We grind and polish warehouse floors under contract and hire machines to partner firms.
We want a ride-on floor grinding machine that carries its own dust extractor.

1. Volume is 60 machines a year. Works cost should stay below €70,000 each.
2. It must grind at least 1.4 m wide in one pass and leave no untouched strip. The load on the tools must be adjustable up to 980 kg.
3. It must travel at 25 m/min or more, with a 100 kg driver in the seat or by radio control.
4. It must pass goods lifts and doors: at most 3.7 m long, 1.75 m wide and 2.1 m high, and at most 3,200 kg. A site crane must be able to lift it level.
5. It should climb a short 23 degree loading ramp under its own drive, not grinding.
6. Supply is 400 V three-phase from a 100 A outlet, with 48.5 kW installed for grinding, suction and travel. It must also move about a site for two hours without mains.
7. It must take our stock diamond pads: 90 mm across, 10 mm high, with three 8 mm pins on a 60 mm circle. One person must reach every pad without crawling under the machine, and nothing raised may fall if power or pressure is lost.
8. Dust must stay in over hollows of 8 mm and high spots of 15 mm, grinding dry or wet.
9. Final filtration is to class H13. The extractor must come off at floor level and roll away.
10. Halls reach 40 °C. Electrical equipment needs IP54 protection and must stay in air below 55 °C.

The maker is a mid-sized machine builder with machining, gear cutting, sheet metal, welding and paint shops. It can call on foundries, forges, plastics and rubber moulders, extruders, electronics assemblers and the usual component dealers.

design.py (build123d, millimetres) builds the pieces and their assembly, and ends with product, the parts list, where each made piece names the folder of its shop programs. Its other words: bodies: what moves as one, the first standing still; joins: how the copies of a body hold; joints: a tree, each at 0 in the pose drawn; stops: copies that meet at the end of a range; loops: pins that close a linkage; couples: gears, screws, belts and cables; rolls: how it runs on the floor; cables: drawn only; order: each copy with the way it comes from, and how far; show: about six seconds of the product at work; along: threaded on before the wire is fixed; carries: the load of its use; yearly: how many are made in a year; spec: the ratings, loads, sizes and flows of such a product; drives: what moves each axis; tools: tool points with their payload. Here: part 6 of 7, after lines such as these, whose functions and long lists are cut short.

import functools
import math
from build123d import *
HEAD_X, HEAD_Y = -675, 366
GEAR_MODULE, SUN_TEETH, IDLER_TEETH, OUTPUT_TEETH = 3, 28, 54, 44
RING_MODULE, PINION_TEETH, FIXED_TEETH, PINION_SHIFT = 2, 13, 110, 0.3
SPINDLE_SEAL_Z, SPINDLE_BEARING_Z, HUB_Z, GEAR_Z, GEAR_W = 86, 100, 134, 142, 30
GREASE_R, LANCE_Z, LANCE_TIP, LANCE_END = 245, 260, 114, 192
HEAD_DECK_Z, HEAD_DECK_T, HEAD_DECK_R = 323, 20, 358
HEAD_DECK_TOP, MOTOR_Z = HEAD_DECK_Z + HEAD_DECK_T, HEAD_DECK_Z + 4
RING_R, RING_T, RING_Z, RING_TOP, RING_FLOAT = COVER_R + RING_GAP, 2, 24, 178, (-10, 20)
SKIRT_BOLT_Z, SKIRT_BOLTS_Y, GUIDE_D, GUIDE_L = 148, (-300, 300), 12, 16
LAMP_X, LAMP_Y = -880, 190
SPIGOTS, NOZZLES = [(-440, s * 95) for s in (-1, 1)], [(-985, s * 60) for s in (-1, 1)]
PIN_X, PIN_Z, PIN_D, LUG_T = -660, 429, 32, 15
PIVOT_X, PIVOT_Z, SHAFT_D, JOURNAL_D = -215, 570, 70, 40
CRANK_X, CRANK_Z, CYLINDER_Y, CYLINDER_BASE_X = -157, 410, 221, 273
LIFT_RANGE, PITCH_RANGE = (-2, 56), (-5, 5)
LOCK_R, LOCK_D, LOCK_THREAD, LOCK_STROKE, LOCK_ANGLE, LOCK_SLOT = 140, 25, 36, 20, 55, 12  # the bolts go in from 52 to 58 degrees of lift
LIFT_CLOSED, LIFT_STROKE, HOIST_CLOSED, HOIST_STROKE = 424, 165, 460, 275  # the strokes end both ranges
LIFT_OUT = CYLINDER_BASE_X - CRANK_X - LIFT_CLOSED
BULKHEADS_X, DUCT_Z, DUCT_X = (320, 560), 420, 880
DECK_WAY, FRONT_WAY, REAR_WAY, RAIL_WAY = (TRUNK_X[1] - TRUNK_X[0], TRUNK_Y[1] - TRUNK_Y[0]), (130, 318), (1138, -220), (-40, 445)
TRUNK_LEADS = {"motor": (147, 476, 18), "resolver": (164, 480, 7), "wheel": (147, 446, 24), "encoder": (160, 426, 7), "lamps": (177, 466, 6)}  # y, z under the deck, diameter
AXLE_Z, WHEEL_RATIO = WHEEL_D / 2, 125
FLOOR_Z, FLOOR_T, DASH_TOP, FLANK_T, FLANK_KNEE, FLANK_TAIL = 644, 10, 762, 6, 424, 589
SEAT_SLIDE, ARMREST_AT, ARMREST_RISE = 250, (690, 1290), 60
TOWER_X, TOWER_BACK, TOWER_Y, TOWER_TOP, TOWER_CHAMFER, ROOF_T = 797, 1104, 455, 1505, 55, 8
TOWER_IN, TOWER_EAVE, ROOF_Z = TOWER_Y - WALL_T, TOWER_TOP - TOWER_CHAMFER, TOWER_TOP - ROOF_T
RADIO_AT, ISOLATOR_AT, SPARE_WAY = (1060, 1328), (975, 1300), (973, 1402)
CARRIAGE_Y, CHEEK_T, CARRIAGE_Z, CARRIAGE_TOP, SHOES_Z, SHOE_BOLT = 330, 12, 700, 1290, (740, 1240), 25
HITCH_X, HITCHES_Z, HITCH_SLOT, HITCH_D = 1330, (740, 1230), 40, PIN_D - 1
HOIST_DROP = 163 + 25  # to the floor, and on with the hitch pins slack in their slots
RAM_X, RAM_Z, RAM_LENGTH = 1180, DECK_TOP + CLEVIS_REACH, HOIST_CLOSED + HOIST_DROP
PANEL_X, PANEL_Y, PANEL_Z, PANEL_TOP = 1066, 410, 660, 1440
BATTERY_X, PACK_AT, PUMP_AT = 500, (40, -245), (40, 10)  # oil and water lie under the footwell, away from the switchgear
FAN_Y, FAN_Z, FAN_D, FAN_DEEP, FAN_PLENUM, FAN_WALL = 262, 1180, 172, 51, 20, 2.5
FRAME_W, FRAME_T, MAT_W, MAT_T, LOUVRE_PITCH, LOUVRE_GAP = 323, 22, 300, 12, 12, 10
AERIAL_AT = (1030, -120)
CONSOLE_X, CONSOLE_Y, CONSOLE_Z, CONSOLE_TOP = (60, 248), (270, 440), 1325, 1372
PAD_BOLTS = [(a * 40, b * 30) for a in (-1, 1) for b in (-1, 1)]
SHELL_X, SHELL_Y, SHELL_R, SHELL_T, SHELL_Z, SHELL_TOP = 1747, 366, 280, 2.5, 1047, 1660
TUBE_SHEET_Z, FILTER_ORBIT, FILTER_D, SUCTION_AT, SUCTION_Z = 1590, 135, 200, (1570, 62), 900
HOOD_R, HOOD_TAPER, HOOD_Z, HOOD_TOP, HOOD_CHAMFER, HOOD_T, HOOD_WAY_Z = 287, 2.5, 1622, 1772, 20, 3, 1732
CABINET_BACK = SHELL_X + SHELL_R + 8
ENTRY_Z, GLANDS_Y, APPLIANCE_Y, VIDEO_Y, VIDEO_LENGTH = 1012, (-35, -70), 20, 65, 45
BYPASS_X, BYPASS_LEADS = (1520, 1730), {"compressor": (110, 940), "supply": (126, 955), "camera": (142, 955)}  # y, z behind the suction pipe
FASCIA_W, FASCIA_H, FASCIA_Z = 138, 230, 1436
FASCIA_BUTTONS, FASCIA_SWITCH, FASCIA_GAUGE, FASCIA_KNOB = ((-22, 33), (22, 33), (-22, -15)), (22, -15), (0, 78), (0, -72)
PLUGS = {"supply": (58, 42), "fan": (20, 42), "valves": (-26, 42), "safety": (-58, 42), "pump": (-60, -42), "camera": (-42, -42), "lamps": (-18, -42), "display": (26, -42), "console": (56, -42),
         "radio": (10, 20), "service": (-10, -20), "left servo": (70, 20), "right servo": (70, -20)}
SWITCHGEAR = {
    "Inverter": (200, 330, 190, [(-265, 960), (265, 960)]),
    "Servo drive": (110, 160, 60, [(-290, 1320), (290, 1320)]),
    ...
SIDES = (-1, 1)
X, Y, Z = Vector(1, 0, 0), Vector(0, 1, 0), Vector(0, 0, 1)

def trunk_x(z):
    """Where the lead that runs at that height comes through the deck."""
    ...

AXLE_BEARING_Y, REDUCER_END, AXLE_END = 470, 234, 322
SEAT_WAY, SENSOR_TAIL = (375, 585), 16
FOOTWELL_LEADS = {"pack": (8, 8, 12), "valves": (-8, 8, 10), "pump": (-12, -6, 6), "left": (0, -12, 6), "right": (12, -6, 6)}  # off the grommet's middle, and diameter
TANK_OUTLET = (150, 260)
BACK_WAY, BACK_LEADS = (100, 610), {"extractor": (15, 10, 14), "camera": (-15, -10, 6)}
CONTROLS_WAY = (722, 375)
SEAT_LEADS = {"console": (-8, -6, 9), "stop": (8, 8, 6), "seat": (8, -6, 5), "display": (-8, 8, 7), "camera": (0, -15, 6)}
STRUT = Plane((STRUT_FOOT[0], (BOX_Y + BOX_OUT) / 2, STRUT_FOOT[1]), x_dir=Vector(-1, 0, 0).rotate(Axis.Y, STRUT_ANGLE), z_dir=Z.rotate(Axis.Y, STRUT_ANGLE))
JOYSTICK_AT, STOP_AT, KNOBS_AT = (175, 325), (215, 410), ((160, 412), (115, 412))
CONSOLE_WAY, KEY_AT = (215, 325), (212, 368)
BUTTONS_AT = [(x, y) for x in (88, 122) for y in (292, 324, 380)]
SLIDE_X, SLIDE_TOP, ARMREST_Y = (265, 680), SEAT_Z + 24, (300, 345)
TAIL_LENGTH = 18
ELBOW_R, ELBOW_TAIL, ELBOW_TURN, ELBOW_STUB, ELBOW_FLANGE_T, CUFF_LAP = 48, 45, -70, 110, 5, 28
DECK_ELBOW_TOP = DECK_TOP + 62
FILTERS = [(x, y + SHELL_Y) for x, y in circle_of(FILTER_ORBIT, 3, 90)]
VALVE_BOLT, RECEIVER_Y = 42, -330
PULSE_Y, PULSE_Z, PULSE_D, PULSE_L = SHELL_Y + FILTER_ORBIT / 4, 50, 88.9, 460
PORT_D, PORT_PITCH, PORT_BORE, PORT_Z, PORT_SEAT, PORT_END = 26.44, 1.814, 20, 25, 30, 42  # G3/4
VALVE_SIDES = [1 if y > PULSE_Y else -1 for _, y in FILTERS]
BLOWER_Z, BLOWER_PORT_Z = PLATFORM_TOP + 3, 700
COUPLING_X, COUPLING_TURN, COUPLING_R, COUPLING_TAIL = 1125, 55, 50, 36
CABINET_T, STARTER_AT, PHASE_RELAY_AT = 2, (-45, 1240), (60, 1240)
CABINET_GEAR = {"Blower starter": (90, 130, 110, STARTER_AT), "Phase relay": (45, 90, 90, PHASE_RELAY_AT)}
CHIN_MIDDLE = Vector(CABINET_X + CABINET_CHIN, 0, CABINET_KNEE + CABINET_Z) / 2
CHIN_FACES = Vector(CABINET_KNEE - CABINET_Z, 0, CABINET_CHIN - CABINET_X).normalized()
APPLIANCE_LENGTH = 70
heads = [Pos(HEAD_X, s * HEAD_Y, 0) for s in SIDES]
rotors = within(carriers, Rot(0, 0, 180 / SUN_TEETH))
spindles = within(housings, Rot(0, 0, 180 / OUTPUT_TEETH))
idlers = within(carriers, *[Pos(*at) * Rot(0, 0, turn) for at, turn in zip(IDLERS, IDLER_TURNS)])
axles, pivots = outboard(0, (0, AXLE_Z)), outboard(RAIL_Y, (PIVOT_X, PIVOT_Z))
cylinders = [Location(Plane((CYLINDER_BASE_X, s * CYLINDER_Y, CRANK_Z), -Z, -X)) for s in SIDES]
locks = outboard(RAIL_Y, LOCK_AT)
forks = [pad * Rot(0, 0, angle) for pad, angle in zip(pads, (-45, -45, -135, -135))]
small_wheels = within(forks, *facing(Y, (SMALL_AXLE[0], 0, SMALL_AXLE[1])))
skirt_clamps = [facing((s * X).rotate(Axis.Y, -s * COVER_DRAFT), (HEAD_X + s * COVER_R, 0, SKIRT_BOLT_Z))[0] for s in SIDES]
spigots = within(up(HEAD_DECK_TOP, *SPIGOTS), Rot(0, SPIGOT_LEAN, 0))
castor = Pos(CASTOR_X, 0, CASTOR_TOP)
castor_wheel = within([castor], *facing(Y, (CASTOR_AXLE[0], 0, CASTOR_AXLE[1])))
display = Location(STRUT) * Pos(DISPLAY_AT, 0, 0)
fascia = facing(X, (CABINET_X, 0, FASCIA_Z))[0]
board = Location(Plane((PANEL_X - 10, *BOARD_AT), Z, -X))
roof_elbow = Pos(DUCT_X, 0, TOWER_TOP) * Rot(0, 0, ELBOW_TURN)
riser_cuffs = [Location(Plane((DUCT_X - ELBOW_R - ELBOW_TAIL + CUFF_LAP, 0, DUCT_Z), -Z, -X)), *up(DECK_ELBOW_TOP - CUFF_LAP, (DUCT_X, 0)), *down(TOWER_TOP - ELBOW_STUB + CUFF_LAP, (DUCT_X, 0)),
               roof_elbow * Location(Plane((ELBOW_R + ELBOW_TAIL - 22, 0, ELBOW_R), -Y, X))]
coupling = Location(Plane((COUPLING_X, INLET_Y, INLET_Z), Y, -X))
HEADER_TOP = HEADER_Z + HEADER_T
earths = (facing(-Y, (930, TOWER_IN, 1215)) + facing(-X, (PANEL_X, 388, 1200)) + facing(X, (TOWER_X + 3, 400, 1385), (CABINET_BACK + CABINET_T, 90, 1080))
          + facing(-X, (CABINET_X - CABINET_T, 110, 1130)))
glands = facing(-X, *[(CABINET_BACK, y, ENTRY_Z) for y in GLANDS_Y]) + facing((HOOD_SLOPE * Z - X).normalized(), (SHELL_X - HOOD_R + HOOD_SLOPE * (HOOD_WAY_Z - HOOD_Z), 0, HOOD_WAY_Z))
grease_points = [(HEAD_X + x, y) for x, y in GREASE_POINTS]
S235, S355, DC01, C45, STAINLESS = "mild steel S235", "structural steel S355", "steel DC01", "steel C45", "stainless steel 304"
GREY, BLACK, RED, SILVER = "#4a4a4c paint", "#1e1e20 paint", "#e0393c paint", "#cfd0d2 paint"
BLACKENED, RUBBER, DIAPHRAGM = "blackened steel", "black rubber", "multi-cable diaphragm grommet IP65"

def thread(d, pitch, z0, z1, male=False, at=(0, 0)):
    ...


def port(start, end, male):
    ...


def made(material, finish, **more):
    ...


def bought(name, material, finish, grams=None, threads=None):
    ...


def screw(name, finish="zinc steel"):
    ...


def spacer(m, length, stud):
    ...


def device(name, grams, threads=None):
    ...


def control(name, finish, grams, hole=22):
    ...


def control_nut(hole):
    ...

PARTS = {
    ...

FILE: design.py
    "Pulse tank": (1, bought("pulse header tank 2.4 litres, 8 bar, with three G3/4 nipples", "steel", BLACK, 4100,
                             [port((x, y - s * PORT_SEAT, PORT_Z), (x, y - s * PORT_END, PORT_Z), True) for (x, y), s in zip(FILTERS, VALVE_SIDES)])),
    "Pulse tank screw": (4, screw("ISO4762 M6x12")),
    "Pulse valve": (3, bought("pulse solenoid valve G3/4, 24 V 18 W, flanged", "aluminium", "aluminium", 650, [port((0, PORT_END, PORT_Z), (0, PORT_SEAT - 2, PORT_Z), False)])),
    "Valve screw": (6, screw("ISO4762 M6x12")),
    "Air set": (1, bought("three-phase compressor 400 V 120 W on a 2 litre receiver, 6 bar, with pressure switch", "steel", BLACK, 5200)),
    "Air set screw": (2, screw("ISO4762 M6x12")),
    "Hood spacer": (4, spacer(6, 100, 6)),
    "Hood": (1, made("ABS", "#d63a3e plastic")),
    "Hood washer": (4, bought("large washer ISO7093 M6", "steel", "zinc steel")),
    "Hood screw": (4, screw("ISO7380 M6x12")),
    "Hose coupling": (1, bought("cam lever clamp coupling 3 inch with hose elbow", "aluminium", GREY, 1300)),
    "Cabinet": (1, made(DC01, SILVER)),
    "Door bar": (2, made(S235, SILVER)),
    "Cabinet screw": (4, screw("ISO4762 M6x8")),
    "Gland": (3, bought("cable gland M20x1.5, 6 to 12 mm", "PA6", "black plastic", 12, [thread(20, 1.5, -10, 0, True)])),
    "Gland nut": (3, control_nut(20)),
    "Appliance inlet": (1, control("round power connector 400 V 25 A, five poles, panel inlet with keyed plug", "black plastic", 150, 32)),
    "Inlet nut": (1, control_nut(32)),
    "Video inlet": (1, control("circular connector M12, 24 V, four poles, panel inlet with keyed plug", "black plastic", 30, 16)),
    "Video nut": (1, control_nut(16)),
    "Blower starter": (1, device("motor starter 400 V 7.5 kW with overload relay, 1 A compressor breaker, pulse timer and 24 V supply", 1600)),
    "Phase relay": (1, device("phase sequence relay 400 V", 150)),
    "Starter screw": (4, screw("ISO4762 M5x12")),
    "Starter nut": (4, {"bought": "ISO4032 M5"}),
    "Cabinet door": (1, made(DC01, SILVER)),
    "Rear camera": (1, control("flush reversing camera 24 V 2 W, 170 x 130 degrees, IP68, 22 mm mounting", "black plastic", 40)),
    "Camera nut": (1, control_nut(22)),
    "Cabinet door screw": (4, screw("ISO7380 M4x8", BLACKENED)),
    "Fascia": (1, made("aluminium 5052-H32", BLACK)),
    "Fascia screw": (4, screw("ISO7380 M4x10", BLACKENED)),
    "Fascia screw nut": (4, {"bought": "ISO4032 M4"}),
    "Green button": (3, control("lit push button 22 mm, 24 V", "#5cb85c plastic", 32)),
    "Mode switch": (1, control("selector switch 22 mm, 24 V", SILVER, 32)),
    "Gauge": (1, control("digital vacuum gauge 24 V, 22 mm mounting", SILVER, 70)),
    "Main knob": (1, control("rotary main switch 400 V 25 A, 22 mm mounting", "black plastic", 140)),
    "Fascia nut": (6, control_nut(22)),
}


def each(*names):
    return [f"{name}-{n + 1}" for name in names for n in range(PARTS[name][0])]


def share(k, of, *names):
    """The k-th of equal shares of these pieces' copies: one side's, one unit's or one spindle's."""
    return [copy for name in names for n in [PARTS[name][0] // of] for copy in each(name)[k * n:(k + 1) * n]]


def joined(how, *pairs):
    """Joins each copy of the more numerous piece to the copy of the other that it belongs to."""
    out = []
    for pair in pairs:
        many, few = sorted((each(p) if isinstance(p, str) else p for p in pair), key=len, reverse=True)
        out += [[copy, few[k * len(few) // len(many)], how] for k, copy in enumerate(many)]
    return out


def rings(name, k=0, of=1):
    """Both rings of a bearing go in together: one step for each bearing."""
    return [list(pair) for pair in zip(share(k, of, f"{name} outer ring"), share(k, of, f"{name} inner ring"))]


def put(way, travel, *what):
    return [{"put": each(w) if isinstance(w, str) and w[0] != "@" else [w] if isinstance(w, str) else w, "from": list(way), "travel": travel} for w in what]


def lead(moves, *what):
    """Steps for pieces that come in by several straight moves, given from their place outward."""
    return [{"put": step["put"], "path": [list(move) for move in moves]} for step in put(Z, 0, *what)]


def sideways(travel, *names, way=1):
    """The left copies from the left, the right ones from the right; way = -1: from the middle."""
    return [step for name in names for k, s in enumerate(SIDES) for step in put(way * s * Y, travel, share(k, 2, name))]


def group(name, first, *steps):
    return [{"group": name, "steps": [{"put": each(first) if isinstance(first, str) and first[0] != "@" else [first] if isinstance(first, str) else first}, *steps]}]


def radial(place):
    return Plane(place).x_dir


def joint(kind, name, on, at, axis, **more):
    return {"name": name, "type": kind, "on": on, "moves": name, "at": list(at), "axis": list(axis), **more}


def stop(name, at, *between):
    return {"joint": name, "at": at, "between": list(between)}


hinge, slide = functools.partial(joint, "hinge"), functools.partial(joint, "slide")

HANDS = ("left", "right")
EXTRACTOR = list(PARTS)[list(PARTS).index("Platform"):]
EARTH = ("Earth stud", "Earth lug", "Earth nut")
TURNING = ("Small castor fork", "Small castor rim", "Small castor tyre", "Impeller")

bodies = {
    "frame": ["Deck-1"],
    "castor swivel": each("Rear castor fork"),
    "castor wheel": each("Rear castor rim", "Rear castor tyre"),
    "lift": each("Cross shaft", "Crank", "Left arm", "Right arm", "Stop finger", "Buffer pad", "Buffer", "Pivot sleeve", "Pivot bearing inner ring") + ["Cylinder pin-1", "Cylinder pin-3", "Cylinder clip-1", "Cylinder clip-3"],
    "pitch": each("Head deck", "Head lug", "Pitch stop", "Dust spigot", "Hub screw", "Nozzle", "Head cover", "Cover washer", "Cover screw", "Nut strip", "Skirt guide", "Skirt screw", "Lamp bridge", "Bridge bolt", "Work lamp", "Lamp screw",
                  "Index sensor", "Sensor screw", "Head hose cuff", "Motor hub", "Main bearing outer ring", "Fixed gear", "Fixed gear screw", "Shroud flange", "Gear shroud", "Shroud screw", "V-ring", "Grinding motor", "Motor screw",
                  "Gear dowel", "Grease lance", "Line fitting", "Pull pin", "Camera", "Grease tube", "Timing collar", "Timing cover", "Timing wall", "Timing post", "Timing floor", "Timing screw")
             + each("Grease nipple")[2:] + share(0, 3, "Pin collar", "Ring pin"),
    "skirt": each("Skirt ring", "Skirt", "Skirt wiper"),
    "seat": each("Seat"),
    "armrest": each("Armrest", "Arm pad", "Console", "Console spacer", "Console screw", "Joystick", "Joystick nut", "Stop button", "Key switch", "Speed knob", "Console button", "Console nut"),
    "hoist": each("Carriage cheek", "Carriage beam", "Slide shoe", "Shoe washer", "Shoe screw", "Hoist rod") + each("Cylinder lug")[6:] + ["Cylinder pin-6", "Cylinder clip-6"],
    "extractor": each("Hitch pin", *[n for n in EXTRACTOR if n not in TURNING]) + each("Pin collar")[2:] + each("Ring pin")[2:] + share(3, 5, *EARTH) + share(4, 5, *EARTH),
    "blower": each("Impeller"),
}
joints = [
    # With a driver and 400 kg of the head carried, as in every turn, the castor bears 1260 to 1430 kg and the drive wheels 1290 to 1130
    hinge("castor swivel", "frame", castor.position, Z),
    hinge("castor wheel", "castor swivel", castor_wheel[0].position, Y),
    hinge("lift", "frame", (PIVOT_X, 0, PIVOT_Z), Y, range=LIFT_RANGE),
    hinge("pitch", "lift", (PIN_X, 0, PIN_Z), Y, range=PITCH_RANGE, after={"lift": 12}, holds_by="load"),
    slide("skirt", "pitch", (HEAD_X, 0, SKIRT_BOLT_Z), Z, range=RING_FLOAT, after={"lift": 12}, holds_by="load"),
    slide("seat", "frame", (SLIDE_X[1], 0, SLIDE_TOP), -X, range=(0, SEAT_SLIDE), after={"armrest": ARMREST_RISE}, holds_by=["Seat slide-1", "Seat-1"]),
    hinge("armrest", "seat", (ARMREST_AT[0], sum(ARMREST_Y) / 2, ARMREST_AT[1]), Y, range=(0, ARMREST_RISE), holds_by=["Seat-1", "Armrest-1"]),
    slide("hoist", "frame", (RAM_X, 0, SHOES_Z[0]), Z, range=(-HOIST_DROP, HOIST_STROKE - HOIST_DROP)),
    slide("extractor", "hoist", (HITCH_X, 0, HITCHES_Z[0]), Z, range=(0, HITCH_SLOT), holds_by="load"),
    hinge("blower", "extractor", (SHELL_X, 0, 600), Z),
]
stops = [stop("pitch", PITCH_RANGE[0], "Head cover-1", "Buffer-1"), stop("pitch", PITCH_RANGE[1], "Pitch stop-1", "Left arm-1"), *[stop("skirt", at, "Skirt ring-1", "Skirt guide-2") for at in RING_FLOAT],
         *[stop("seat", at, "Seat-1", "Seat slide-1") for at in (0, SEAT_SLIDE)], *[stop("armrest", at, "Armrest-1", "Seat-1") for at in (0, ARMREST_RISE)],
         *[stop("extractor", at, "Hitch pin-1", "Carriage cheek-1") for at in (0, HITCH_SLOT)]]
couples, loops, drives = [{"follows": "right carrier", "drive": "left carrier", "ratio": -1, "between": ["Timing ring-2", "Timing ring-1"]}], [], []
CARRIER_RATIO = 1 - IDLER_TEETH * FIXED_TEETH / (SUN_TEETH * PINION_TEETH)  # motor turns to one of the carrier: -15.3
for k, hand in enumerate(HANDS):
    two = functools.partial(share, k, 2)
    wheel, carrier, axle, head = f"{hand} wheel", f"{hand} carrier", (0, SIDES[k] * AXLE_BEARING_Y, AXLE_Z), heads[k].position + GEAR_Z * Z
    bodies |= {
        wheel: two("Axle", "Hub disc", "Axle nut", "Axle key", "Axle bearing inner ring", "Reducer output", "Wheel", "Hub cap", "Wheel bolt"),
        f"{hand} wheel rotor": two("Wheel rotor", "Reducer input"),
        f"{hand} barrel": two("Lift barrel"),
        f"{hand} rod": two("Lift rod"),
        f"{hand} lock": two("Lock bolt"),
        carrier: two("Carrier case", "Spindle housing", "Housing screw", "Spindle bearing outer ring", "Spindle circlip", "Spindle seal", "Lower bearing outer ring", "Upper bearing outer ring", "Lid dowel", "Carrier lid", "Lid screw",
                     "Index post", "Holder", "Holder screw", "Main bearing inner ring", "Holder spacer", "Holder nut", "Timing ring", "Carrier seal", "Oil plug", "Disc spring"),
        f"{hand} rotor": two("Grinding rotor", "Pinion key", "Input pinion", "Pinion clip"),
    }
    joints += [
        hinge(wheel, "frame", axle, Y), hinge(f"{hand} wheel rotor", "frame", axle, Y), hinge(f"{hand} barrel", "frame", cylinders[k].position, Y),
        slide(f"{hand} rod", f"{hand} barrel", cylinders[k].position, -X, range=(-LIFT_OUT, LIFT_STROKE - LIFT_OUT)),
        slide(f"{hand} lock", "frame", locks[k].position, -SIDES[k] * Y, range=(0, LOCK_STROKE), after={"lift": LIFT_RANGE[1]}, holds_by=two("Lock body", "Lock bolt")),
        hinge(carrier, "pitch", head, Z), hinge(f"{hand} rotor", "pitch", head, Z),
    ]
    loops.append({"between": [f"{hand} rod", "lift"], "at": [CRANK_X, SIDES[k] * CYLINDER_Y, CRANK_Z], "axis": list(Y)})
    stops += [stop(f"{hand} lock", at, *two("Lock bolt", "Lock body")) for at in (0, LOCK_STROKE)]
    couples += [
        {"follows": f"{hand} wheel rotor", "drive": wheel, "ratio": WHEEL_RATIO, "between": two("Reducer input", "Reducer output"), "unit": True},
        {"follows": f"{hand} rotor", "drive": carrier, "ratio": CARRIER_RATIO, "between": [*two("Input pinion"), two("Idler gear")[0]], "planet": True},
    ]
    drives += [
        {"joint": wheel, "by": two("Wheel motor", "Wheel rotor"), "rated": 720, "peak": 1800, "speed": 144, "brake": True},
        {"joint": carrier, "by": two("Grinding motor", "Grinding rotor"), "rated": 1300, "peak": 1950, "speed": 762},
    ]
    for n in range(4 * k, 4 * k + 4):
        one, idler, disc = functools.partial(share, n, 8), f"idler {n + 1}", f"disc {n + 1}"
        bodies[idler] = one("Idler shaft", "Idler key", "Idler gear", "Lower bearing inner ring", "Upper bearing inner ring")
        bodies[disc] = one("Spindle", "Spindle bearing inner ring", "Gear key", "Output gear", "Gear nut", "Flange key", "Drive flange", "Flange nut", "Cushion", "Cushion screw", "Tool plate", "Plate screw", "Tool adapter", "Diamond tool")
        joints += [hinge(idler, carrier, idlers[n].position + GEAR_Z * Z, Z), hinge(disc, carrier, spindles[n].position + GEAR_Z * Z, Z)]
        couples += [
            {"follows": idler, "drive": carrier, "ratio": FIXED_TEETH / PINION_TEETH, "between": one("Idler shaft") + two("Fixed gear"), "planet": True},
            {"follows": disc, "drive": idler, "ratio": -IDLER_TEETH / OUTPUT_TEETH, "between": one("Output gear", "Idler gear")},
        ]
for k in range(4):
    bodies |= {f"small swivel {k + 1}": share(k, 4, "Small castor fork"), f"small wheel {k + 1}": share(k, 4, "Small castor rim", "Small castor tyre")}
    joints += [hinge(f"small swivel {k + 1}", "extractor", forks[k].position, Z), hinge(f"small wheel {k + 1}", f"small swivel {k + 1}", small_wheels[k].position, Plane(small_wheels[k]).z_dir)]
# The float valve opens both sides of the lift cylinders to the tank, and the head follows the floor by its own 780 kg; the drive wheels then bear 630 kg.
# On a straight, level lane the accumulator on the rod sides may add 200 kg, which leaves them 300 (1.8 kN of grip against 0.4 of rolling drag).
# To turn, to reverse, or when a wheel slips on a slope, the controller first charges the accumulator on the piston sides, and the arms carry 400 kg of the head:
# the drive wheels then give 3.6 to 4.2 kNm of yaw, against the 3.1 at most that swing the castor from rest.
drives += [
    {"joint": "lift", "by": ["Lift barrel-1", "Lift rod-1"], "rated": 6650, "peak": 6650, "speed": 8, "brake": True},  # both cylinders, at 120 bar on 141 mm; the brake is their load-holding valves
    {"joint": "hoist", "by": ["Hoist barrel-1", "Hoist rod-1"], "rated": 23500, "peak": 23500, "speed": 35, "brake": True},  # the suction hose is uncoupled before the extractor is set down
    {"joint": "blower", "by": ["Blower-1", "Impeller-1"], "rated": 24.7, "peak": 55, "speed": 17400},
]

# MAG fillet welds; TIG on the tank and the 2 mm sheet; all seams of the extractor's shell are tight.
# Screws in metal are set with medium threadlocker, which also seals the tapped holes of the carriers and the header.
joins = joined(
    "weld",
    *[(name, "Deck") for name in ("Rail", "Bulkhead", "Tail plate", "Left flank", "Right flank", "Left wall", "Right wall", "Tower back", "Seat front", "Left channel", "Right channel")],
    *[(name, "Rail") for name in ("Belly plate", "Castor plate", "Tail plate", "Arch plate", "Guard post")],
    (["Bulkhead-1"], "Rail"), (["Bulkhead-2"], "Rail"), (each("Cylinder lug")[:4], ["Bulkhead-1"]), (each("Cylinder lug")[4:6], "Deck"),
    *[(name, each("Left wall", "Right wall")) for name in ("Tower back", "Roof", "Door header", "Roof beam", "Seat front", "Seat ledge")],
    *[(name, "Roof") for name in ("Tower back", "Door header", "Roof beam", "Lifting eye", "Boom socket")],
    ("Footwell floor", each("Left flank", "Right wall", "Seat front")), *[(name, each("Left channel", "Right channel")) for name in ("Tower back", "Mast tie")],
    ("Socket floor", "Boom socket"), ("Step plug", "Step tube"), ("Step pad", "Step tube"), ("Gear shroud", "Shroud flange"), ("Grease lance", "Gear shroud"), (["Skirt ring-1"], ["Skirt ring-2"]), ("Hose tail", "Tank base"),
    ("Earth stud", each("Right wall", "Main panel", "Tower door", "Cabinet", "Cabinet door")), ("Step tread", "Step tube"), ("Hub disc", "Axle"),
    ("Cross shaft", each("Crank", "Left arm", "Right arm", "Stop finger")), ("Buffer pad", "Stop finger"), (each("Pin collar")[:2], ["Head lug-2", "Head lug-3"]), (each("Pin collar")[2:], "Post"), ("Head deck", each("Head lug", "Pitch stop", "Dust spigot")),
    ("Head deck", each("Grease tube", "Timing collar")), ("Timing cover", each("Grease tube", "Timing collar", "Timing wall")), (["Timing wall-1"], ["Timing wall-2"]), ("Door sill", "Seat plate"), ("Deck elbow", "Duct plate"),
    ("Tank base", each("Tank wrap", "Tank end")), ("Tank wrap", each("Tank end", "Filler neck")), ("Seat plate", each("Storage box", "Box side")), ("Storage box", each("Box side", "Display strut")),
    ("Left crown", each("Left cover", "Left cap strip")), ("Right crown", each("Right cover", "Right cap strip")), ("Cover tab", each("Left cap strip", "Right cap strip")),
    (["Carriage beam-1"], each("Carriage cheek") + each("Cylinder lug")[6:]), (["Carriage beam-2"], "Carriage cheek"),
    ("Platform", each("Castor pad", "Left upright", "Right upright", "Left gusset", "Right gusset", "Post")), (each("Left upright", "Right upright"), each("Left gusset", "Right gusset")),
    ("Top beam", each("Left upright", "Right upright", "Post")), (["Cross beam-1"], "Post"), (["Cross beam-2"], "Post"), ("Shell web", "Post"), ("Shell web", each("Cyclone shell", "Filter shell")),
    *[(name, each("Cyclone shell", "Filter shell")) for name in ("Shell floor", "Duct floor", "Tube sheet", "Plenum divider", "Shell rim", ["Cabinet pad-1"], ["Cabinet pad-2"])], ("Cyclone shell", each("Filter shell", "Inlet pipe")),
    ("Shell floor", each("Cyclone wall", "Filter wall", "Cone", "Suction pipe")), ("Tube sheet", each("Vortex finder", "Plenum divider", "Suction pipe", "Cyclone wall")), ("Neck", "Cone"), ("Cone spout", "Cone"),
    ("Duct floor", each("Cyclone wall", "Filter wall", "Suction pipe")), ("Cyclone wall", "Cyclone shell"), ("Filter wall", "Filter shell"), ("Plenum divider", "Shell rim"),
    ("Bag floor", "Bag tube"), ("Bag floor", "Bag ring"), ("Door bar", "Cabinet"),
) + joined(
    "press",
    ("Axle bearing outer ring", "Axle housing"), ("Axle bearing inner ring", "Axle"), ("Axle seal", "Axle housing"), ("Pivot bearing outer ring", "Pivot housing"),
    ("Spindle bearing outer ring", "Spindle housing"), ("Spindle bearing inner ring", "Spindle"), ("Spindle seal", "Spindle housing"), ("Lid dowel", "Carrier case"),
    ("Gear dowel", "Motor hub"), ("Lower bearing inner ring", "Idler shaft"), ("Upper bearing outer ring", "Carrier lid"), ("Upper bearing inner ring", "Idler shaft"),
    ("Main bearing outer ring", "Motor hub"), ("Main bearing inner ring", "Holder"), ("V-ring", "Gear shroud"), ("Carrier seal", "Carrier lid"),
) + joined(
    "clamp",
    ("Ring clamp", "Neck"), ("Ring clamp", "Bag tube"), ("Hose coupling", "Inlet pipe"), ("Head hose cuff", "Dust spigot"), ("Suction cuff", each("Suction pipe", "Blower")),
    ("Duct cuff", "Y-piece"), ("Riser cuff", each("Deck elbow", "Roof elbow")), ("Lip valve", "Cone spout"),
) + joined("glue", ("Skirt", "Skirt ring"), ("Skirt wiper", "Skirt ring"), ("Door gasket", "Tower door")) + joined("magnet", ("Tool adapter", "Tool plate"), ("Diamond tool", "Tool adapter")) + joined(
    "snap",
    ("Ring pin", "Pin collar"), ("Hose grommet", "Seat front"), ("Tower grommet", "Tower back"), ("Mains grommet", "Right wall"), ("Rail grommet", "Rail"), ("Seat grommet", "Seat plate"),
    ("Blind grommet", "Left wall"), ("Deck guard", "Deck"), ("Notch guard", "Bulkhead"),
)


def wheel_drive(k):
    two, way, hand = functools.partial(share, k, 2), SIDES[k] * Y, HANDS[k]
    return [
        *group(f"{hand} axle", two("Axle"), *put(way, 40, two("Hub disc"))),
        *group(f"{hand} hub", two("Axle housing"), *put(way, 90, *rings("Axle bearing", k, 2), two("Axle circlip"), two("Axle seal")), *put(way, 250, f"@{hand} axle"),
               *put(-way, 160, two("Axle nut")), *put(radial(axles[k]), 20, two("Axle key"))),
        *group(f"{hand} gear motor", two("Reducer case", "Reducer output", "Reducer input"), *put(-way, 70, two("Wheel motor", "Wheel rotor")), *put(-way, 30, two("Wheel motor screw"))),
        *lead((-12 * way, -260 * Z), f"@{hand} gear motor"),
        *put(way, 150, f"@{hand} hub", two("Axle screw"), two("Wheel"), two("Hub cap"), two("Wheel bolt")),
    ]


def grinding_unit(k):
    two, hand, units = functools.partial(share, k, 2), HANDS[k], range(4 * k, 4 * k + 4)
    return [
        *[step for n in units for step in group(f"idler {n + 1}", share(n, 8, "Idler shaft"), *put(radial(idlers[n]), 15, share(n, 8, "Idler key")), *put(-Z, 70, share(n, 8, "Idler gear"), *rings("Lower bearing", n, 8)))],
        *group(f"{hand} lid", two("Carrier lid"), *put(-Z, 30, *rings("Upper bearing", k, 2))),
        *group(f"{hand} shroud", two("Shroud flange"), *put(-Z, 20, two("Gear shroud")), *put(-X, 70, two("Grease lance")), *put(-Z, 20, two("V-ring"))),
        *group(f"{hand} motor hub", two("Motor hub"), *put(-Z, 50, *rings("Main bearing", k, 2), two("Gear dowel"), two("Fixed gear"), two("Fixed gear screw")), *put(-Z, 110, f"@{hand} shroud", two("Shroud screw"))),
        *group(f"{hand} unit", two("Carrier case"), *put(-Z, 70, two("Spindle housing"), two("Housing screw"), *rings("Spindle bearing", k, 2), two("Spindle circlip"), two("Spindle seal")), *put(-Z, 110, two("Spindle")),
               *put(radial(spindles[4 * k]), 15, two("Gear key"), two("Flange key")), *put(Z, 70, two("Output gear"), two("Gear nut"), two("Disc spring"), *[f"@idler {n + 1}" for n in units], two("Lid dowel")),
               *put(Z, 90, f"@{hand} lid", two("Timing ring"), two("Lid screw"), two("Index post"), two("Holder"), two("Holder screw")), *put(Z, 110, f"@{hand} motor hub", two("Holder spacer"), two("Holder nut"))),
        *group(f"{hand} motor", two("Grinding motor", "Grinding rotor"), *put(radial(rotors[k]), 15, two("Pinion key")), *put(-Z, 50, two("Input pinion"), two("Pinion clip"))),
    ]


def pivot(k):
    two, way, hand = functools.partial(share, k, 2), SIDES[k] * Y, HANDS[k]
    return [*group(f"{hand} pivot", two("Pivot housing"), *put(way, 40, *rings("Pivot bearing", k, 2), two("Pivot circlip")), *put(Z, 15, share(k, 5, "Grease nipple"))),
            *put(way, 70, two("Pivot sleeve"), f"@{hand} pivot", two("Pivot screw"), two("Lock body", "Lock bolt"))]


def side_cover(k):
    two, way, name = functools.partial(share, k, 2), SIDES[k] * Y, HANDS[k].title()
    return [*group(f"{HANDS[k]} cover", f"{name} cover", *put(Z, 80, f"{name} crown", f"{name} cap strip"), *put(-way, 30, two("Cover tab"))),
            *put(way, 120, two("Cover spacer"), f"@{HANDS[k]} cover", two("Vent plate"), two("Vent screw")), *put(-way, 20, two("Tab screw"))]


def earth(k):
    return put(Plane(earths[k]).z_dir, 20, *[[copy] for copy in share(k, 5, *EARTH)])


def castors():
    return [share(k, 4, "Small castor top", "Small castor fork", "Small castor rim", "Small castor tyre") for k in range(4)]


order = [
    # Chassis weldment
    {"put": ["Deck-1"]}, *put(-Z, 300, "Bulkhead", each("Cylinder lug")[:4]), *sideways(150, "Rail", "Guard post", "Arch plate"), *put(-Z, 200, "Belly plate", "Castor plate"), *put(X, 200, "Tail plate"),
    *put(Z, 100, "Tower back"), *put(-Y, 120, "Left wall"), *put(Y, 120, "Right wall"), *put(Z, 100, "Roof", "Lifting eye", "Boom socket"), *put(-Z, 20, "Socket floor"), *put(-X, 160, "Roof beam", "Door header"),

    *put(Z, 480, "Seat front", "Left flank", "Right flank", "Footwell floor"), *sideways(60, "Seat ledge", way=-1), *put(Z, 100, each("Cylinder lug")[4:6]), *put(X, 200, "Left channel", "Right channel"), *put(Z, 100, "Mast tie"),
    *earth(0), *put(-X, 20, "Hose grommet", "Tower grommet"), *put(-Y, 30, "Blind grommet", "Mains grommet"), *sideways(30, "Rail grommet"), *put(Z, 30, "Deck guard"), *put(X, 30, "Notch guard"),
    # Running gear and arms
    *group("arms", "Cross shaft", *[step for k, s in enumerate(SIDES) for step in put(s * Y, 320, *[[c] for c in share(k, 2, "Crank")[::s]], f"{HANDS[k].title()} arm", share(k, 2, "Stop finger"))], *put(-Z, 30, "Buffer pad", "Buffer")),
    *put(Z, 300, "Front wall"), *sideways(20, "Flank screw"), *put(Z, 300, "@arms"), *pivot(0), *pivot(1), *sideways(30, "Arm sensor"),
    *put(-Z, 330, *[share(k, 2, "Lift barrel", "Lift rod") for k in (0, 1)]),
    *[step for k, s in enumerate(SIDES) for step in put(-s * Y, 75, share(k, 3, "Cylinder pin")) + put(s * Y, 15, share(k, 3, "Cylinder clip"))], *put(-X, 90, "Y-piece"), *put(-X, 20, "Y-piece bolt"),
    *lead((60 * X, -260 * Z), "Duct cuff"),
    *put(-Y, 120, "Left guard"), *put(Y, 120, "Right guard"), *sideways(30, "Guard screw"),
    *group("step", "Step tube", *put(Y, 90, "Step plug"), *put(Y, 20, "Step pad"), *put(Z, 30, "Step tread")), *put(-Y, 120, "@step", "Step pad screw"), *put(-Z, 50, "Step screw"),
    *wheel_drive(0), *wheel_drive(1), *put(-Z, 150, each("Rear castor top", "Rear castor fork", "Rear castor rim", "Rear castor tyre")), *put(-Z, 40, "Rear castor bolt"),
    # Tower and battery
    *put(Z, 300, "Power pack", "Pack bolt", "Water pump", "Pump screw", "Floor hatch", "Hatch screw"), *lead((-500 * X, 800 * Z), "Panel mount"), *put(Y, 40, "Isolator"), *lead((-50 * Y, -300 * X), "Isolator screw"),
    *group("panel", "Main panel", *earth(1), *put(-X, 30, *SWITCHGEAR, "Switchgear screw", "Board spacer", "Controller board", "Board screw")),
    *lead((-480 * X, 800 * Z), "@panel", "Panel nut"), *lead((-150 * X, 40 * Y, -170 * X), "Radio"), *put(-Y, 20, "Radio screw"), *put(Y, 40, "Blanking screw"),
    *put(Z, 120, "Roof elbow", "Elbow screw", "Cable cleat", "Cleat screw", "Aerial"), *lead((-85 * Z, -300 * X), "Aerial nut"), *put(-Z, 40, ["Riser cuff-3"]), *put(Plane(riser_cuffs[3]).z_dir, 30, ["Riser cuff-4"]),
    *group("duct", "Duct plate", *put(-Z, 70, "Deck elbow"), *put(-X, 40, ["Riser cuff-1"]), *put(Z, 40, ["Riser cuff-2"])),
    *lead((140 * Z, -300 * X, 400 * Z), "@duct"), *lead((40 * Z, -200 * X, 500 * Z), "Duct plate screw"), *lead((40 * Z, -300 * X, 500 * Z), "Left entry", "Right entry", "Entry screw"), *sideways(40, "Exhaust mat", "Exhaust filter", "Exhaust screw"), *put(Z, 480, "Battery"), *put(Z, 30, "Battery bolt"),
    # Driver's place and covers
    *group("tank", "Tank base", *put(Z, 40, "Tank wrap"), *sideways(20, "Tank end"), *put(-Z, 15, "Hose tail"), *put(Z, 30, "Filler neck", "Filler cap")), *put(Z, 300, "@tank"), *put(Z, 15, "Tank screw"),
    *group("seat plate", "Seat plate", *put(Z, 40, "Door sill", "Seat grommet", "Storage box"), *put(Y, 170, "Box side"), *put(-X, 100, "Display strut"), *put(STRUT.z_dir, 30, "Display"), *put(-STRUT.z_dir, 20, "Display screw")),
    *lead((-25 * X, 260 * Z), "@seat plate"),
    *group("door", "Tower door", *earth(2), *put(X, 30, "Door gasket", "Fan"), *put(-X, 20, "Fan screw")), *lead((-80 * X, 560 * Z), "@door"), *put(-X, 20, "Door head screw"), *put(Z, 25, "Door foot screw", "Ledge screw"),
    *put(-X, 40, "Intake mat", "Intake filter", "Intake screw"),
    *side_cover(0), *side_cover(1), *put(Z, 300, each("Seat slide", "Seat", "Armrest", "Arm pad")), *put(Z, 20, "Seat bolt"),
    *group("console", "Console", *put(Z, 45, "Joystick", "Stop button", "Key switch", "Speed knob", "Console button"), *put(-Z, 45, "Joystick nut", "Console nut")), *put(Z, 60, "Console spacer", "@console", "Console screw"),
    # Head assembly
    *grinding_unit(0), *grinding_unit(1),
    *group("bridge", "Lamp bridge", *put(-Z, 40, "Work lamp", ["Camera-1"]), *put(Z, 15, "Lamp screw")),
    *group("skirt", ["Skirt ring-1"], *put(Y, 20, ["Skirt ring-2"]), *put(-Z, 60, ["Skirt-1"], ["Skirt-2"]), *put(Z, 20, ["Skirt wiper-1"], ["Skirt wiper-2"])),
    *group("head", "Head deck", *put(Z, 50, "Pitch stop", "Head lug", each("Pin collar")[:2], "Dust spigot"), *put(-Z, 100, "Grease tube", "Timing collar", "Timing cover", ["Timing wall-1"], ["Timing wall-2"]),
           *put(Z, 50, "Nozzle", each("Grease nipple")[2:]), *put(-Z, 130, "Timing post", "Line fitting", "@left unit", "@right unit"), *put(Z, 50, "Hub screw"), *put(-Z, 170, "Timing floor", "Timing screw", "Carrier seal"),
           *put(-Z, 60, "Drive flange", "Flange nut", "Cushion", "Cushion screw", "Tool plate", "Plate screw", "Tool adapter", "Diamond tool"), *put(Z, 340, "Head cover"),
           *put(Z, 60, "Index sensor", "Sensor screw"), *put(Plane(spigots[0]).z_dir, 40, "Head hose cuff"), *put(Z, 230, "@left motor", "@right motor"), *put(Z, 450, "Motor screw"),
           *put(-Z, 200, "Oil plug", "Nut strip", "@skirt"), *[step for k, at in enumerate(skirt_clamps) for step in put(Plane(at).z_dir, 25, share(k, 2, "Skirt guide"), share(k, 2, "Skirt screw"))],
           *lead((40 * Z, -300 * X), "@bridge"), *lead((30 * Z, -200 * X), "Bridge bolt"), *put(Z, 30, "Cover washer", "Cover screw")),
    *put(-X, 500, "@head"), *put(-Y, 90, ["Pull pin-1"]), *put(Y, 90, ["Pull pin-2"]), *put(Z, 60, each("Ring pin")[:2]),
    # Hoist
    *group("carriage", "Carriage beam", *put(-Z, 30, each("Cylinder lug")[6:]), *sideways(50, "Carriage cheek", "Slide shoe", "Shoe washer", "Shoe screw")),
    *put(X, 120, each("Hoist barrel", "Hoist rod")), *put(Z, 1050, "@carriage"), *put(-Y, 75, share(2, 3, "Cylinder pin")), *put(Y, 15, share(2, 3, "Cylinder clip")), *put(X, 140, "Mast cap", "Mast cap screw"),
    # Dust extractor
    *group("tube sheet", "Tube sheet", *put(Z, 270, "Vortex finder", "Plenum divider")),
    *group("shell", "Shell floor", *put(Z, 50, "Cyclone wall", "Filter wall"), *put(-Y, 650, "Cyclone shell"), *put(Y, 650, "Filter shell"), *put(Z, 330, "Duct floor", "@tube sheet"), *put(Z, 780, "Suction pipe", "Shell rim"),
           *put(-X, 170, "Inlet pipe"), *put(-Z, 130, "Cone", "Cone spout", "Neck"), *put(X, 20, "Cabinet pad")),
    *[step for k in (0, 1) for step in group(f"{HANDS[k]} bag ring", share(k, 2, "Bag floor"), *put(Z, 30, share(k, 2, "Bag tube"), share(k, 2, "Bag ring")))],
    *group("cabinet", "Cabinet", *put(X, 30, "Door bar"), *earth(3), *put(X, 190, *CABINET_GEAR, "Starter screw"), *put(-X, 40, "Starter nut", each("Gland")[:2], "Appliance inlet", "Video inlet"), *put(X, 40, each("Gland nut")[:2], "Inlet nut", "Video nut")),
    *group("pulse tank", "Pulse tank", *[step for copy, s in zip(each("Pulse valve"), VALVE_SIDES) for step in put(s * Y, 20, [copy])]),
    *group("hood", "Hood", *put(Plane(glands[2]).z_dir, 20, ["Gland-3"]), *put(-Plane(glands[2]).z_dir, 20, ["Gland nut-3"])),
    *group("cabinet door", "Cabinet door", *earth(4), *put(X, 45, "Fascia", "Fascia screw", "Green button", "Mode switch", "Gauge", "Main knob"), *put(-X, 45, "Fascia screw nut", "Fascia nut"),
           *put(CHIN_FACES, 40, "Rear camera"), *put(-CHIN_FACES, 40, "Camera nut")),
    *group("extractor", "Platform", *put(-Z, 60, "Castor pad"), *put(Z, 60, "Post", "Top beam"), *put(X, 60, each("Pin collar")[2:], "Cross beam", "Shell web"), *put(-Y, 60, "Left upright", "Left gusset"), *put(Y, 60, "Right upright", "Right gusset"),
           *put(X, 700, "@shell"), *put(-Z, 60, *castors()), *[step for k, (x, y) in enumerate(PAD_BOLTS) for step in lead((-13 * Z, (3 * x, -3 * y, 0)), each("Small castor bolt")[k::4])],
           *lead((-50 * Z, 600 * X), "Ring clamp", "@left bag ring", "@right bag ring"), *lead((-210 * Z, 600 * X), "Lip valve"),
           *put(Z, 20, "Blower mat"), *put(X, 560, each("Blower", "Impeller")), *put(-Z, 40, "Blower bolt", ["Suction cuff-1"]), *put(Z, 40, ["Suction cuff-2"]),
           *put(Z, 560, "Filter gasket", "Filter"), *put(Z, 80, "Filter spacer", "Filter clamp", "Filter screw", "Header gasket", "Gasket sleeve", "Header plate", "Filter lid", "Header screw", "@pulse tank", "Pulse tank screw", "Valve screw", "Air set", "Air set screw", "Hood spacer"),
           *put(Z, 170, "@hood", "Hood washer", "Hood screw"), *put(-X, 60, "Hose coupling"), *put(X, 90, "@cabinet", "Cabinet screw"),
           *put(X, 240, "@cabinet door", share(0, 2, "Cabinet door screw")), *put(Z, 15, share(1, 2, "Cabinet door screw"))),
    *put(X, 320, "@extractor"), *[step for k, s in enumerate(SIDES) for step in lead((s * 92 * Y, -100 * X, s * 200 * Y), share(k, 2, "Hitch pin"))], *lead((58 * Z, 100 * X, 1000 * Z), each("Ring pin")[2:]),
]


def cable(d, *route, finish=RUBBER):
    """A lead along straight runs with round bends; a name in the route is the body that carries the points after it."""
    body, corners, through = "frame", [], []
    for item in route:
        if isinstance(item, str):
            body = item
        else:
            corners.append((body, Vector(item)))
    runs = [(b - a).normalized() for (_, a), (_, b) in zip(corners, corners[1:])]
    for k, (body, corner) in enumerate(corners):
        ways = runs[max(k - 1, 0):k + 1]
        back = 3.2 * d * math.tan(math.radians(ways[0].get_angle(ways[-1]) / 2))
        through += [[body, [round(v, 1) for v in corner + s * back * way], [round(v, 3) for v in way]] for s, way in zip(SIDES, ways)]
    return {"d": d, "finish": finish, "through": through}


def terminal(name, end, aside=0, k=0):
    """On the upper (1) or lower (-1) terminal step of a unit on the main panel."""
    _, high, deep, places = SWITCHGEAR[name]
    return Vector(PANEL_X - 0.65 * deep, places[k][0] + aside, places[k][1] + end * 0.41 * high)


def ahead(x, *points):
    return [Vector(x, p.Y, p.Z) for p in points]


def jumper(d, x, a, b):
    """From one terminal to another, in the plane x before the panel."""
    return cable(d, a, *ahead(x, a, b), b)


def trunk(name, s=1):
    """Down through a cable entry and the deck, to run forward through the bulkheads."""
    y, z, _ = TRUNK_LEADS[name]
    return (trunk_x(z), s * y, 690), (trunk_x(z), s * y, z)


def to_head(y, z):
    """A slack loop under the cross shaft."""
    return (-10, y, z), (-150, y, z - 85), "pitch", (-330, y, z)


def to_footwell(name, x):
    """Past the battery and through the seat front's grommet, as far as x."""
    a, b, _ = FOOTWELL_LEADS[name]
    return [(end, SEAT_WAY[0] + a, SEAT_WAY[1] + b) for end in (860, x)]


def from_tower(name, *ends):
    """Through the tower back's grommet, between those x."""
    a, b, _ = BACK_LEADS[name]
    return [(x, BACK_WAY[0] + a, BACK_WAY[1] + b) for x in ends]


def bypass(name, *ends):
    """Past the suction pipe, on the side away from the blower's hot exhaust."""
    return [(x, *BYPASS_LEADS[name]) for x in ends or BYPASS_X]


def to_seat(name):
    """Down behind the door, across under the right fan, and up through the seat plate's grommet."""
    a, b, _ = SEAT_LEADS[name]
    x, y = CONTROLS_WAY[0] + a, CONTROLS_WAY[1] + b
    return (835 + a, 75 + b, 1080 - 3 * b), (835 + a, 75 + b, 990 + b), (835 + a, y, 990 + b), (835 + a, y, 905 - a), (x, y, 905 - a), (x, y, 1000)


def from_pack(aside, height, x, y, z):
    """An oil hose from the valve block, down through the deck at x and y to the height z."""
    port = PACK_AT[1] + aside
    return (PACK_AT[0] + 60, port, height), (x, port, height), (x, y, height), (x, y, z)


def daisy_chain(body, frame, places):
    """Short links from each control to the next, behind their panel."""
    at = [(frame * Pos(*place, -26)).position for place in places]
    return [cable(4, body, a + (b - a).normalized() * 10, b - (b - a).normalized() * 10) for a, b in zip(at, at[1:])]


def plug(name):
    return (board * Pos(*PLUGS[name], 1.6)).position


def earth_wire(d, a, b, *by):
    """From the lug of one earth stud to that of another."""
    lug = lambda k, out: (earths[k] * Pos(11, 0, 16 + out)).position
    return cable(d, "extractor" if a > 2 else "frame", *([lug(a, 0), lug(a, 30)] if a != b else []), *by, lug(b, 30), lug(b, 0), finish="#6aa84f plastic")


# Supply rails
#   400 V, 100 A, three phases and earth: cleat > isolator > main breaker > main contactor > a 50 A breaker for each inverter (37 A), and the branch breaker > extractor (16 A)
#   400 V, 6 A: main breaker > charger breaker > charger > 60 A fuse > battery
#   48 V, 260 A peak: battery > 200 A fuse and battery contactor > two servo drives (130 A peak each), and a 40 A fuse > power pack (35 A)
#   48 V, 8 A: battery > control fuse > converter, which the key switch turns on by a pair in the stop button's lead
#   24 V, 14 A: converter > safety relay, controller board, radio and display; the extractor's starter has a 24 V supply of its own
#   24 V, 3 A: controller board > the safety relay's instant contacts > the board's three feeds for the power pack's coils
#   5 V, 0.5 A: controller board > joystick, knobs and buttons
#   earth: isolator > tower wall > main panel and tower door; inlet > extractor cabinet > its door; motors and compressor by a core of their leads
#   A lead is drawn once with all of its cores, and ends at one of its terminals
# Loads, their drivers and leads
#   grinding motors and resolvers: inverters, 4G10 and 5 x 2 x 0.25; the index sensors, wired to the same plugs, stop both on a phase error
#   brake resistors: the inverters' choppers; each takes its head's 6 kJ in half a second
#   wheel motors, brakes and encoders: servo drives, 4G16 with a brake pair, and 4 x 2 x 0.25
#   motor relay, raise, lower, hoist and float coils and pressure sensor of the power pack; water pump, fans, lamps, front camera, joystick, knobs and buttons: controller board
#   CAN: controller board > display, radio and each servo drive > the inverter under it
#   rear camera: the display, by a lead of its own with power and video; aerial: the radio, by coax
#   stop button and the radio's stop relay: safety relay; it cuts the feed of every coil at once, so the valves shut and hold head and extractor whatever the board does;
#     the drives brake, and a second later it drops their safe torque off and both contactors, and with them the extractor
#   seat switch (unless the key stands at remote): safety relay; an empty seat stops heads, wheels and coils
#   arm sensors and lock switches, one lead a side: safety relay; above 8 degrees of lift it stops the heads and cuts the float coil's feed, and a lock bolt that is in cuts the lower coil's
#   the board reads the feed of the coils, that of the float coil and the seat signal, and asks for a fresh command after each stop
#   blower, pulse valves, compressor and the fascia's controls: blower starter
mains, starter = terminal("Main breaker", -1), lambda x, aside, end: (x, STARTER_AT[0] + aside, STARTER_AT[1] + end * 65)
fan_plug = Vector(TOWER_X + 3 + FAN_PLENUM / 2, FAN_Y - FRAME_W / 2, FAN_Z + 60)  # on the right fan's inner side; a link runs on to the left one
cables = [
    cable(25, (ISOLATOR_AT[0], TOWER_Y, ISOLATOR_AT[1]), (ISOLATOR_AT[0], 380, ISOLATOR_AT[1]), (900, 260, mains.Z), *ahead(900, mains), mains),
    *[jumper(9, 948 + a / 3, terminal("Main breaker", 1, -a), terminal("Main contactor", 1, a)) for a in (-24, 0, 24)],
    jumper(9, 945, terminal("Main contactor", -1), terminal("Branch breaker", 1, 8)),
    jumper(7, 930, terminal("Main breaker", 1, 35), terminal("Charger breaker", 1)),
    jumper(7, 940, terminal("Charger breaker", -1), terminal("Charger", 1, -60)),
    jumper(10, 955, terminal("Charger", -1, 40), terminal("Charger fuse", 1)),
    jumper(10, 968, terminal("Charger fuse", -1), terminal("Battery contactor", -1, -28)),
    jumper(12, 950, terminal("Battery contactor", 1, 28), terminal("Pack fuse", 1)),
    jumper(5, 980, terminal("Battery contactor", -1, -18), terminal("Control fuse", -1)),
    jumper(6, 985, terminal("Control fuse", 1), terminal("Converter", -1, 30)),
    jumper(5, 1005, terminal("Converter", 1, 30), plug("supply")),
    jumper(5, 945, terminal("Converter", 1, -25), terminal("Safety relay", -1)),
    jumper(7, 960, terminal("Safety relay", -1, 4), plug("safety")),
    jumper(5, 935, terminal("Safety relay", -1, 15), terminal("Main contactor", -1, -30)),
    jumper(5, 942, terminal("Safety relay", 1, 15), terminal("Battery contactor", 1, -18)),
    cable(6, terminal("Safety relay", 1), *ahead(945, terminal("Safety relay", 1)), (945, -390, 1386), (RADIO_AT[0] - 10, -390, 1386), (RADIO_AT[0] - 10, -TOWER_IN + 34, 1386)),
    cable(5, plug("radio"), *ahead(926, plug("radio")), (926, -TOWER_IN + 17, 1270), (RADIO_AT[0] - 26, -TOWER_IN + 17, 1270)),
    cable(4, (*AERIAL_AT, TOWER_TOP - 34), (*AERIAL_AT, 1452), (1045, -385, 1452), (1045, -385, 1404), (1045, -TOWER_IN + 34, 1404)),
    cable(5, plug("fan"), *ahead(975, plug("fan")), (880, 60, fan_plug.Z), (fan_plug.X, 60, fan_plug.Z), fan_plug),
    cable(4, *[(fan_plug.X, s * fan_plug.Y, fan_plug.Z + 20) for s in SIDES]),
    jumper(3, 1000, plug("camera"), plug("lamps")),
    earth_wire(7, 0, 0, (ISOLATOR_AT[0], TOWER_Y, ISOLATOR_AT[1] - 16), (ISOLATOR_AT[0], 405, ISOLATOR_AT[1] - 16)), earth_wire(7, 0, 1), earth_wire(4, 0, 2),
    earth_wire(4, 3, 3, (CABINET_BACK + 34, APPLIANCE_Y + 10, ENTRY_Z), (CABINET_BACK + 56, APPLIANCE_Y + 10, ENTRY_Z)), earth_wire(4, 3, 4),
    # Under the footwell
    cable(12, terminal("Pack fuse", -1), *ahead(985, terminal("Pack fuse", -1)), (985, 156, 740), *to_footwell("pack", 135), (135, -120, SEAT_WAY[1] + 8), (PACK_AT[0] + 53, -120, SEAT_WAY[1] + 8)),
    cable(10, plug("valves"), *ahead(945, plug("valves")), (945, 150, 760), *to_footwell("valves", 200), (200, PACK_AT[1] + 30, 610), (PACK_AT[0] + 60, PACK_AT[1] + 30, 610)),
    cable(6, plug("pump"), *ahead(965, plug("pump")), (965, 150, 700), *to_footwell("pump", PUMP_AT[0]), (PUMP_AT[0], PUMP_AT[1] + 120, 560)),
    # Driver's controls, with slack for the seat's slide and the armrest's swing
    cable(9, plug("console"), *ahead(975, plug("console")), *to_seat("console"), (580, 367, 1110), "armrest", (750, 385, 1295), (400, 385, 1295), (*CONSOLE_WAY, 1285),
          (*CONSOLE_WAY, CONSOLE_Z + 12), (JOYSTICK_AT[0] + 19, CONSOLE_WAY[1], CONSOLE_Z + 28)),
    cable(6, terminal("Safety relay", -1, -15), *ahead(950, terminal("Safety relay", -1, -15)), (950, 80, 1230), *to_seat("stop"), (580, 400, 1110), "armrest", (750, 410, 1295), (*STOP_AT, 1295), (*STOP_AT, CONSOLE_TOP - 34)),
    cable(5, terminal("Safety relay", -1, -8), *ahead(945, terminal("Safety relay", -1, -8)), (945, 80, 1215), *to_seat("seat"), (520, 272, 975), "seat", (645, 200, 993), (645, 120, 993)),
    cable(7, plug("display"), *ahead(960, plug("display")), *to_seat("display"), (495, 400, 1000), (352, 400, 1272), *[(display * Pos(x, 0, 28)).position for x in (-134, -100)]),
    *daisy_chain("armrest", Pos(0, 0, CONSOLE_TOP), [(JOYSTICK_AT[0] - 9, JOYSTICK_AT[1]), *[BUTTONS_AT[k] for k in (4, 3, 0, 1, 2, 5)], *KNOBS_AT[::-1]]),
    *daisy_chain("armrest", Pos(0, 0, CONSOLE_TOP), [KEY_AT, STOP_AT]),
    # Lamps and front camera
    cable(6, plug("lamps"), *ahead(975, plug("lamps")), (930, 140, 1000), (930, 140, 760), *trunk("lamps"), *to_head(177, 466), (-480, 0, 465), (LAMP_X + 20, 0, 465)),
    *[cable(5, "pitch", (LAMP_X, s * 28, 465), (LAMP_X, s * (LAMP_Y - 55), 465)) for s in SIDES],
    # Water and grease
    cable(12, (*TANK_OUTLET, FLOOR_Z - TAIL_LENGTH), (*TANK_OUTLET, 570), (TANK_OUTLET[0], PUMP_AT[1], 570), (PUMP_AT[0] + 32, PUMP_AT[1], 570)),
    *[cable(8, (PUMP_AT[0] + 32, 10 * s, 530), (140, 10 * s, 530), (140, s * 312, 530), (140, s * 312, 478), (140, s * 177, 478), *to_head(s * 177, 478), (-500, s * 40, 440), (-860, s * 60, 415), (x, y, 415), (x, y, HEAD_DECK_TOP + 34))
      for s, (x, y) in zip(SIDES, NOZZLES)],
    *[cable(6, "pitch", (x, y, HEAD_DECK_Z - 14), (x, y, LANCE_Z), (HEAD_X - LANCE_END, y, LANCE_Z)) for x, y in grease_points[:2]],
    # Hoist: its hoses run under the deck
    *[cable(10, *from_pack(-23, height, x, -334, z), (283, -334, z), (283, -176, z), (620, -176, z), (REAR_WAY[0], y, z), (REAR_WAY[0], y, RAM_Z + port), (REAR_WAY[0], -12, RAM_Z + port))
      for height, x, z, y, port in ((600, 145, 455, -200, 87 + HOIST_STROKE), (615, 160, 470, -176, 55))],
    # Suction
    cable(76, (BULKHEADS_X[0] + 60, 0, DUCT_Z), (DUCT_X - ELBOW_R - ELBOW_TAIL, 0, DUCT_Z)),
    cable(76, (DUCT_X, 0, DECK_ELBOW_TOP), (DUCT_X, 0, TOWER_TOP - ELBOW_STUB)),
    cable(76, *[(roof_elbow * Pos(ELBOW_R + ELBOW_TAIL + run, 0, ELBOW_R)).position for run in (0, 60)], (990, -300, 1568), "extractor",
          *[(coupling * Pos(COUPLING_R, 0, 0) * Rot(0, COUPLING_TURN, 0) * Pos(-COUPLING_R, 0, COUPLING_TAIL + run)).position for run in (50, 0)]),
    cable(76, "extractor", (*SUCTION_AT, SUCTION_Z), (*SUCTION_AT, BLOWER_PORT_Z)),
    # Extractor
    cable(6, *[(display * Pos(x, 20, 28)).position for x in (-100, -134)], (352, 380, 1272), (495, 380, 1000), *to_seat("camera")[:2:-1], (845, 200, 745), (845, 110, 640), *from_tower("camera", 930, 1170), (1170, 85, 1030),
          "extractor", (1290, 20, 900), (1330, 12, 1030), *bypass("camera"), (1900, VIDEO_Y, ENTRY_Z), (CABINET_BACK - VIDEO_LENGTH, VIDEO_Y, ENTRY_Z)),
    cable(5, "extractor", (CABINET_BACK + 34, VIDEO_Y, ENTRY_Z), (2095, VIDEO_Y, ENTRY_Z), (2115, VIDEO_Y, 1065), CHIN_MIDDLE - 76 * CHIN_FACES, CHIN_MIDDLE - 34 * CHIN_FACES),
    cable(14, terminal("Branch breaker", -1, 12), *ahead(965, terminal("Branch breaker", -1, 12)), (965, 152, 1190), (965, 152, 1000), *from_tower("extractor", 930, 1170), (1170, 115, 1030),
          "extractor", (1290, 40, 880), (1330, 0, 1000), *bypass("supply"), (1900, APPLIANCE_Y, ENTRY_Z), (CABINET_BACK - APPLIANCE_LENGTH, APPLIANCE_Y, ENTRY_Z)),
    cable(14, "extractor", (CABINET_BACK + 34, APPLIANCE_Y, ENTRY_Z), (2120, APPLIANCE_Y, ENTRY_Z), (2160, 25, 1090), (2160, 25, 1260), (2184, 0, 1310), (2184, 0, FASCIA_Z + FASCIA_KNOB[1] - 10)),
    cable(12, "extractor", (fascia * Pos(*FASCIA_KNOB, -31)).position, (2085, -10, FASCIA_Z + FASCIA_KNOB[1]), starter(2085, 35, 1)),
    cable(12, "extractor", starter(2090, 10, -1), (2090, GLANDS_Y[0], ENTRY_Z), (1980, GLANDS_Y[0], ENTRY_Z), (1880, -20, 985), (1680, 0, 960), (1680, 130, 900), (1680, 130, 630), (SHELL_X + 140, 125, 630), (SHELL_X + 140, 74, 630)),
    cable(5, "extractor", (2070, STARTER_AT[0] + 45, STARTER_AT[1]), (2070, PHASE_RELAY_AT[0] - 22.5, PHASE_RELAY_AT[1])),
    cable(6, "extractor", starter(2060, -25, 1), (2060, -70, FASCIA_Z - 15), (2140, -22, FASCIA_Z - 15), (fascia * Pos(*FASCIA_BUTTONS[2], -31)).position),
    *daisy_chain("extractor", fascia * Pos(0, 0, 3), [FASCIA_BUTTONS[2], FASCIA_SWITCH, FASCIA_BUTTONS[1], FASCIA_BUTTONS[0], FASCIA_GAUGE]),
    cable(8, "extractor", starter(2075, -25, -1), (2075, GLANDS_Y[1], ENTRY_Z), (1980, GLANDS_Y[1], ENTRY_Z), (1900, GLANDS_Y[1], BYPASS_LEADS["compressor"][1]), *bypass("compressor", BYPASS_X[1], 1405),
          (1405, 0, HOOD_WAY_Z), (1600, 0, HOOD_WAY_Z), (SHELL_X + 100, -90, HOOD_WAY_Z), (SHELL_X + 100, RECEIVER_Y + 150, HOOD_WAY_Z)),
    # The line that fills the pulse tank, and the lead of each valve
    cable(10, "extractor", *[(SHELL_X, y, HEADER_TOP + z) for y, z in ((RECEIVER_Y + 200, 45), (60, 45), (180, PULSE_Z), (PULSE_Y - PULSE_D / 2 - 14, PULSE_Z))]),
    *[cable(5, "extractor", *[(SHELL_X + a, b, HEADER_TOP + 56) for a, b in ((65 + x / 8, RECEIVER_Y + 150), (65 + x / 8, 60), *way)])
      for (x, y), s in zip(FILTERS, VALVE_SIDES) for way in [((245, 260), (245, 460), (150, y), (x + 16, y)) if s > 0 else ((x, 180), (x, y - 16))]],
]
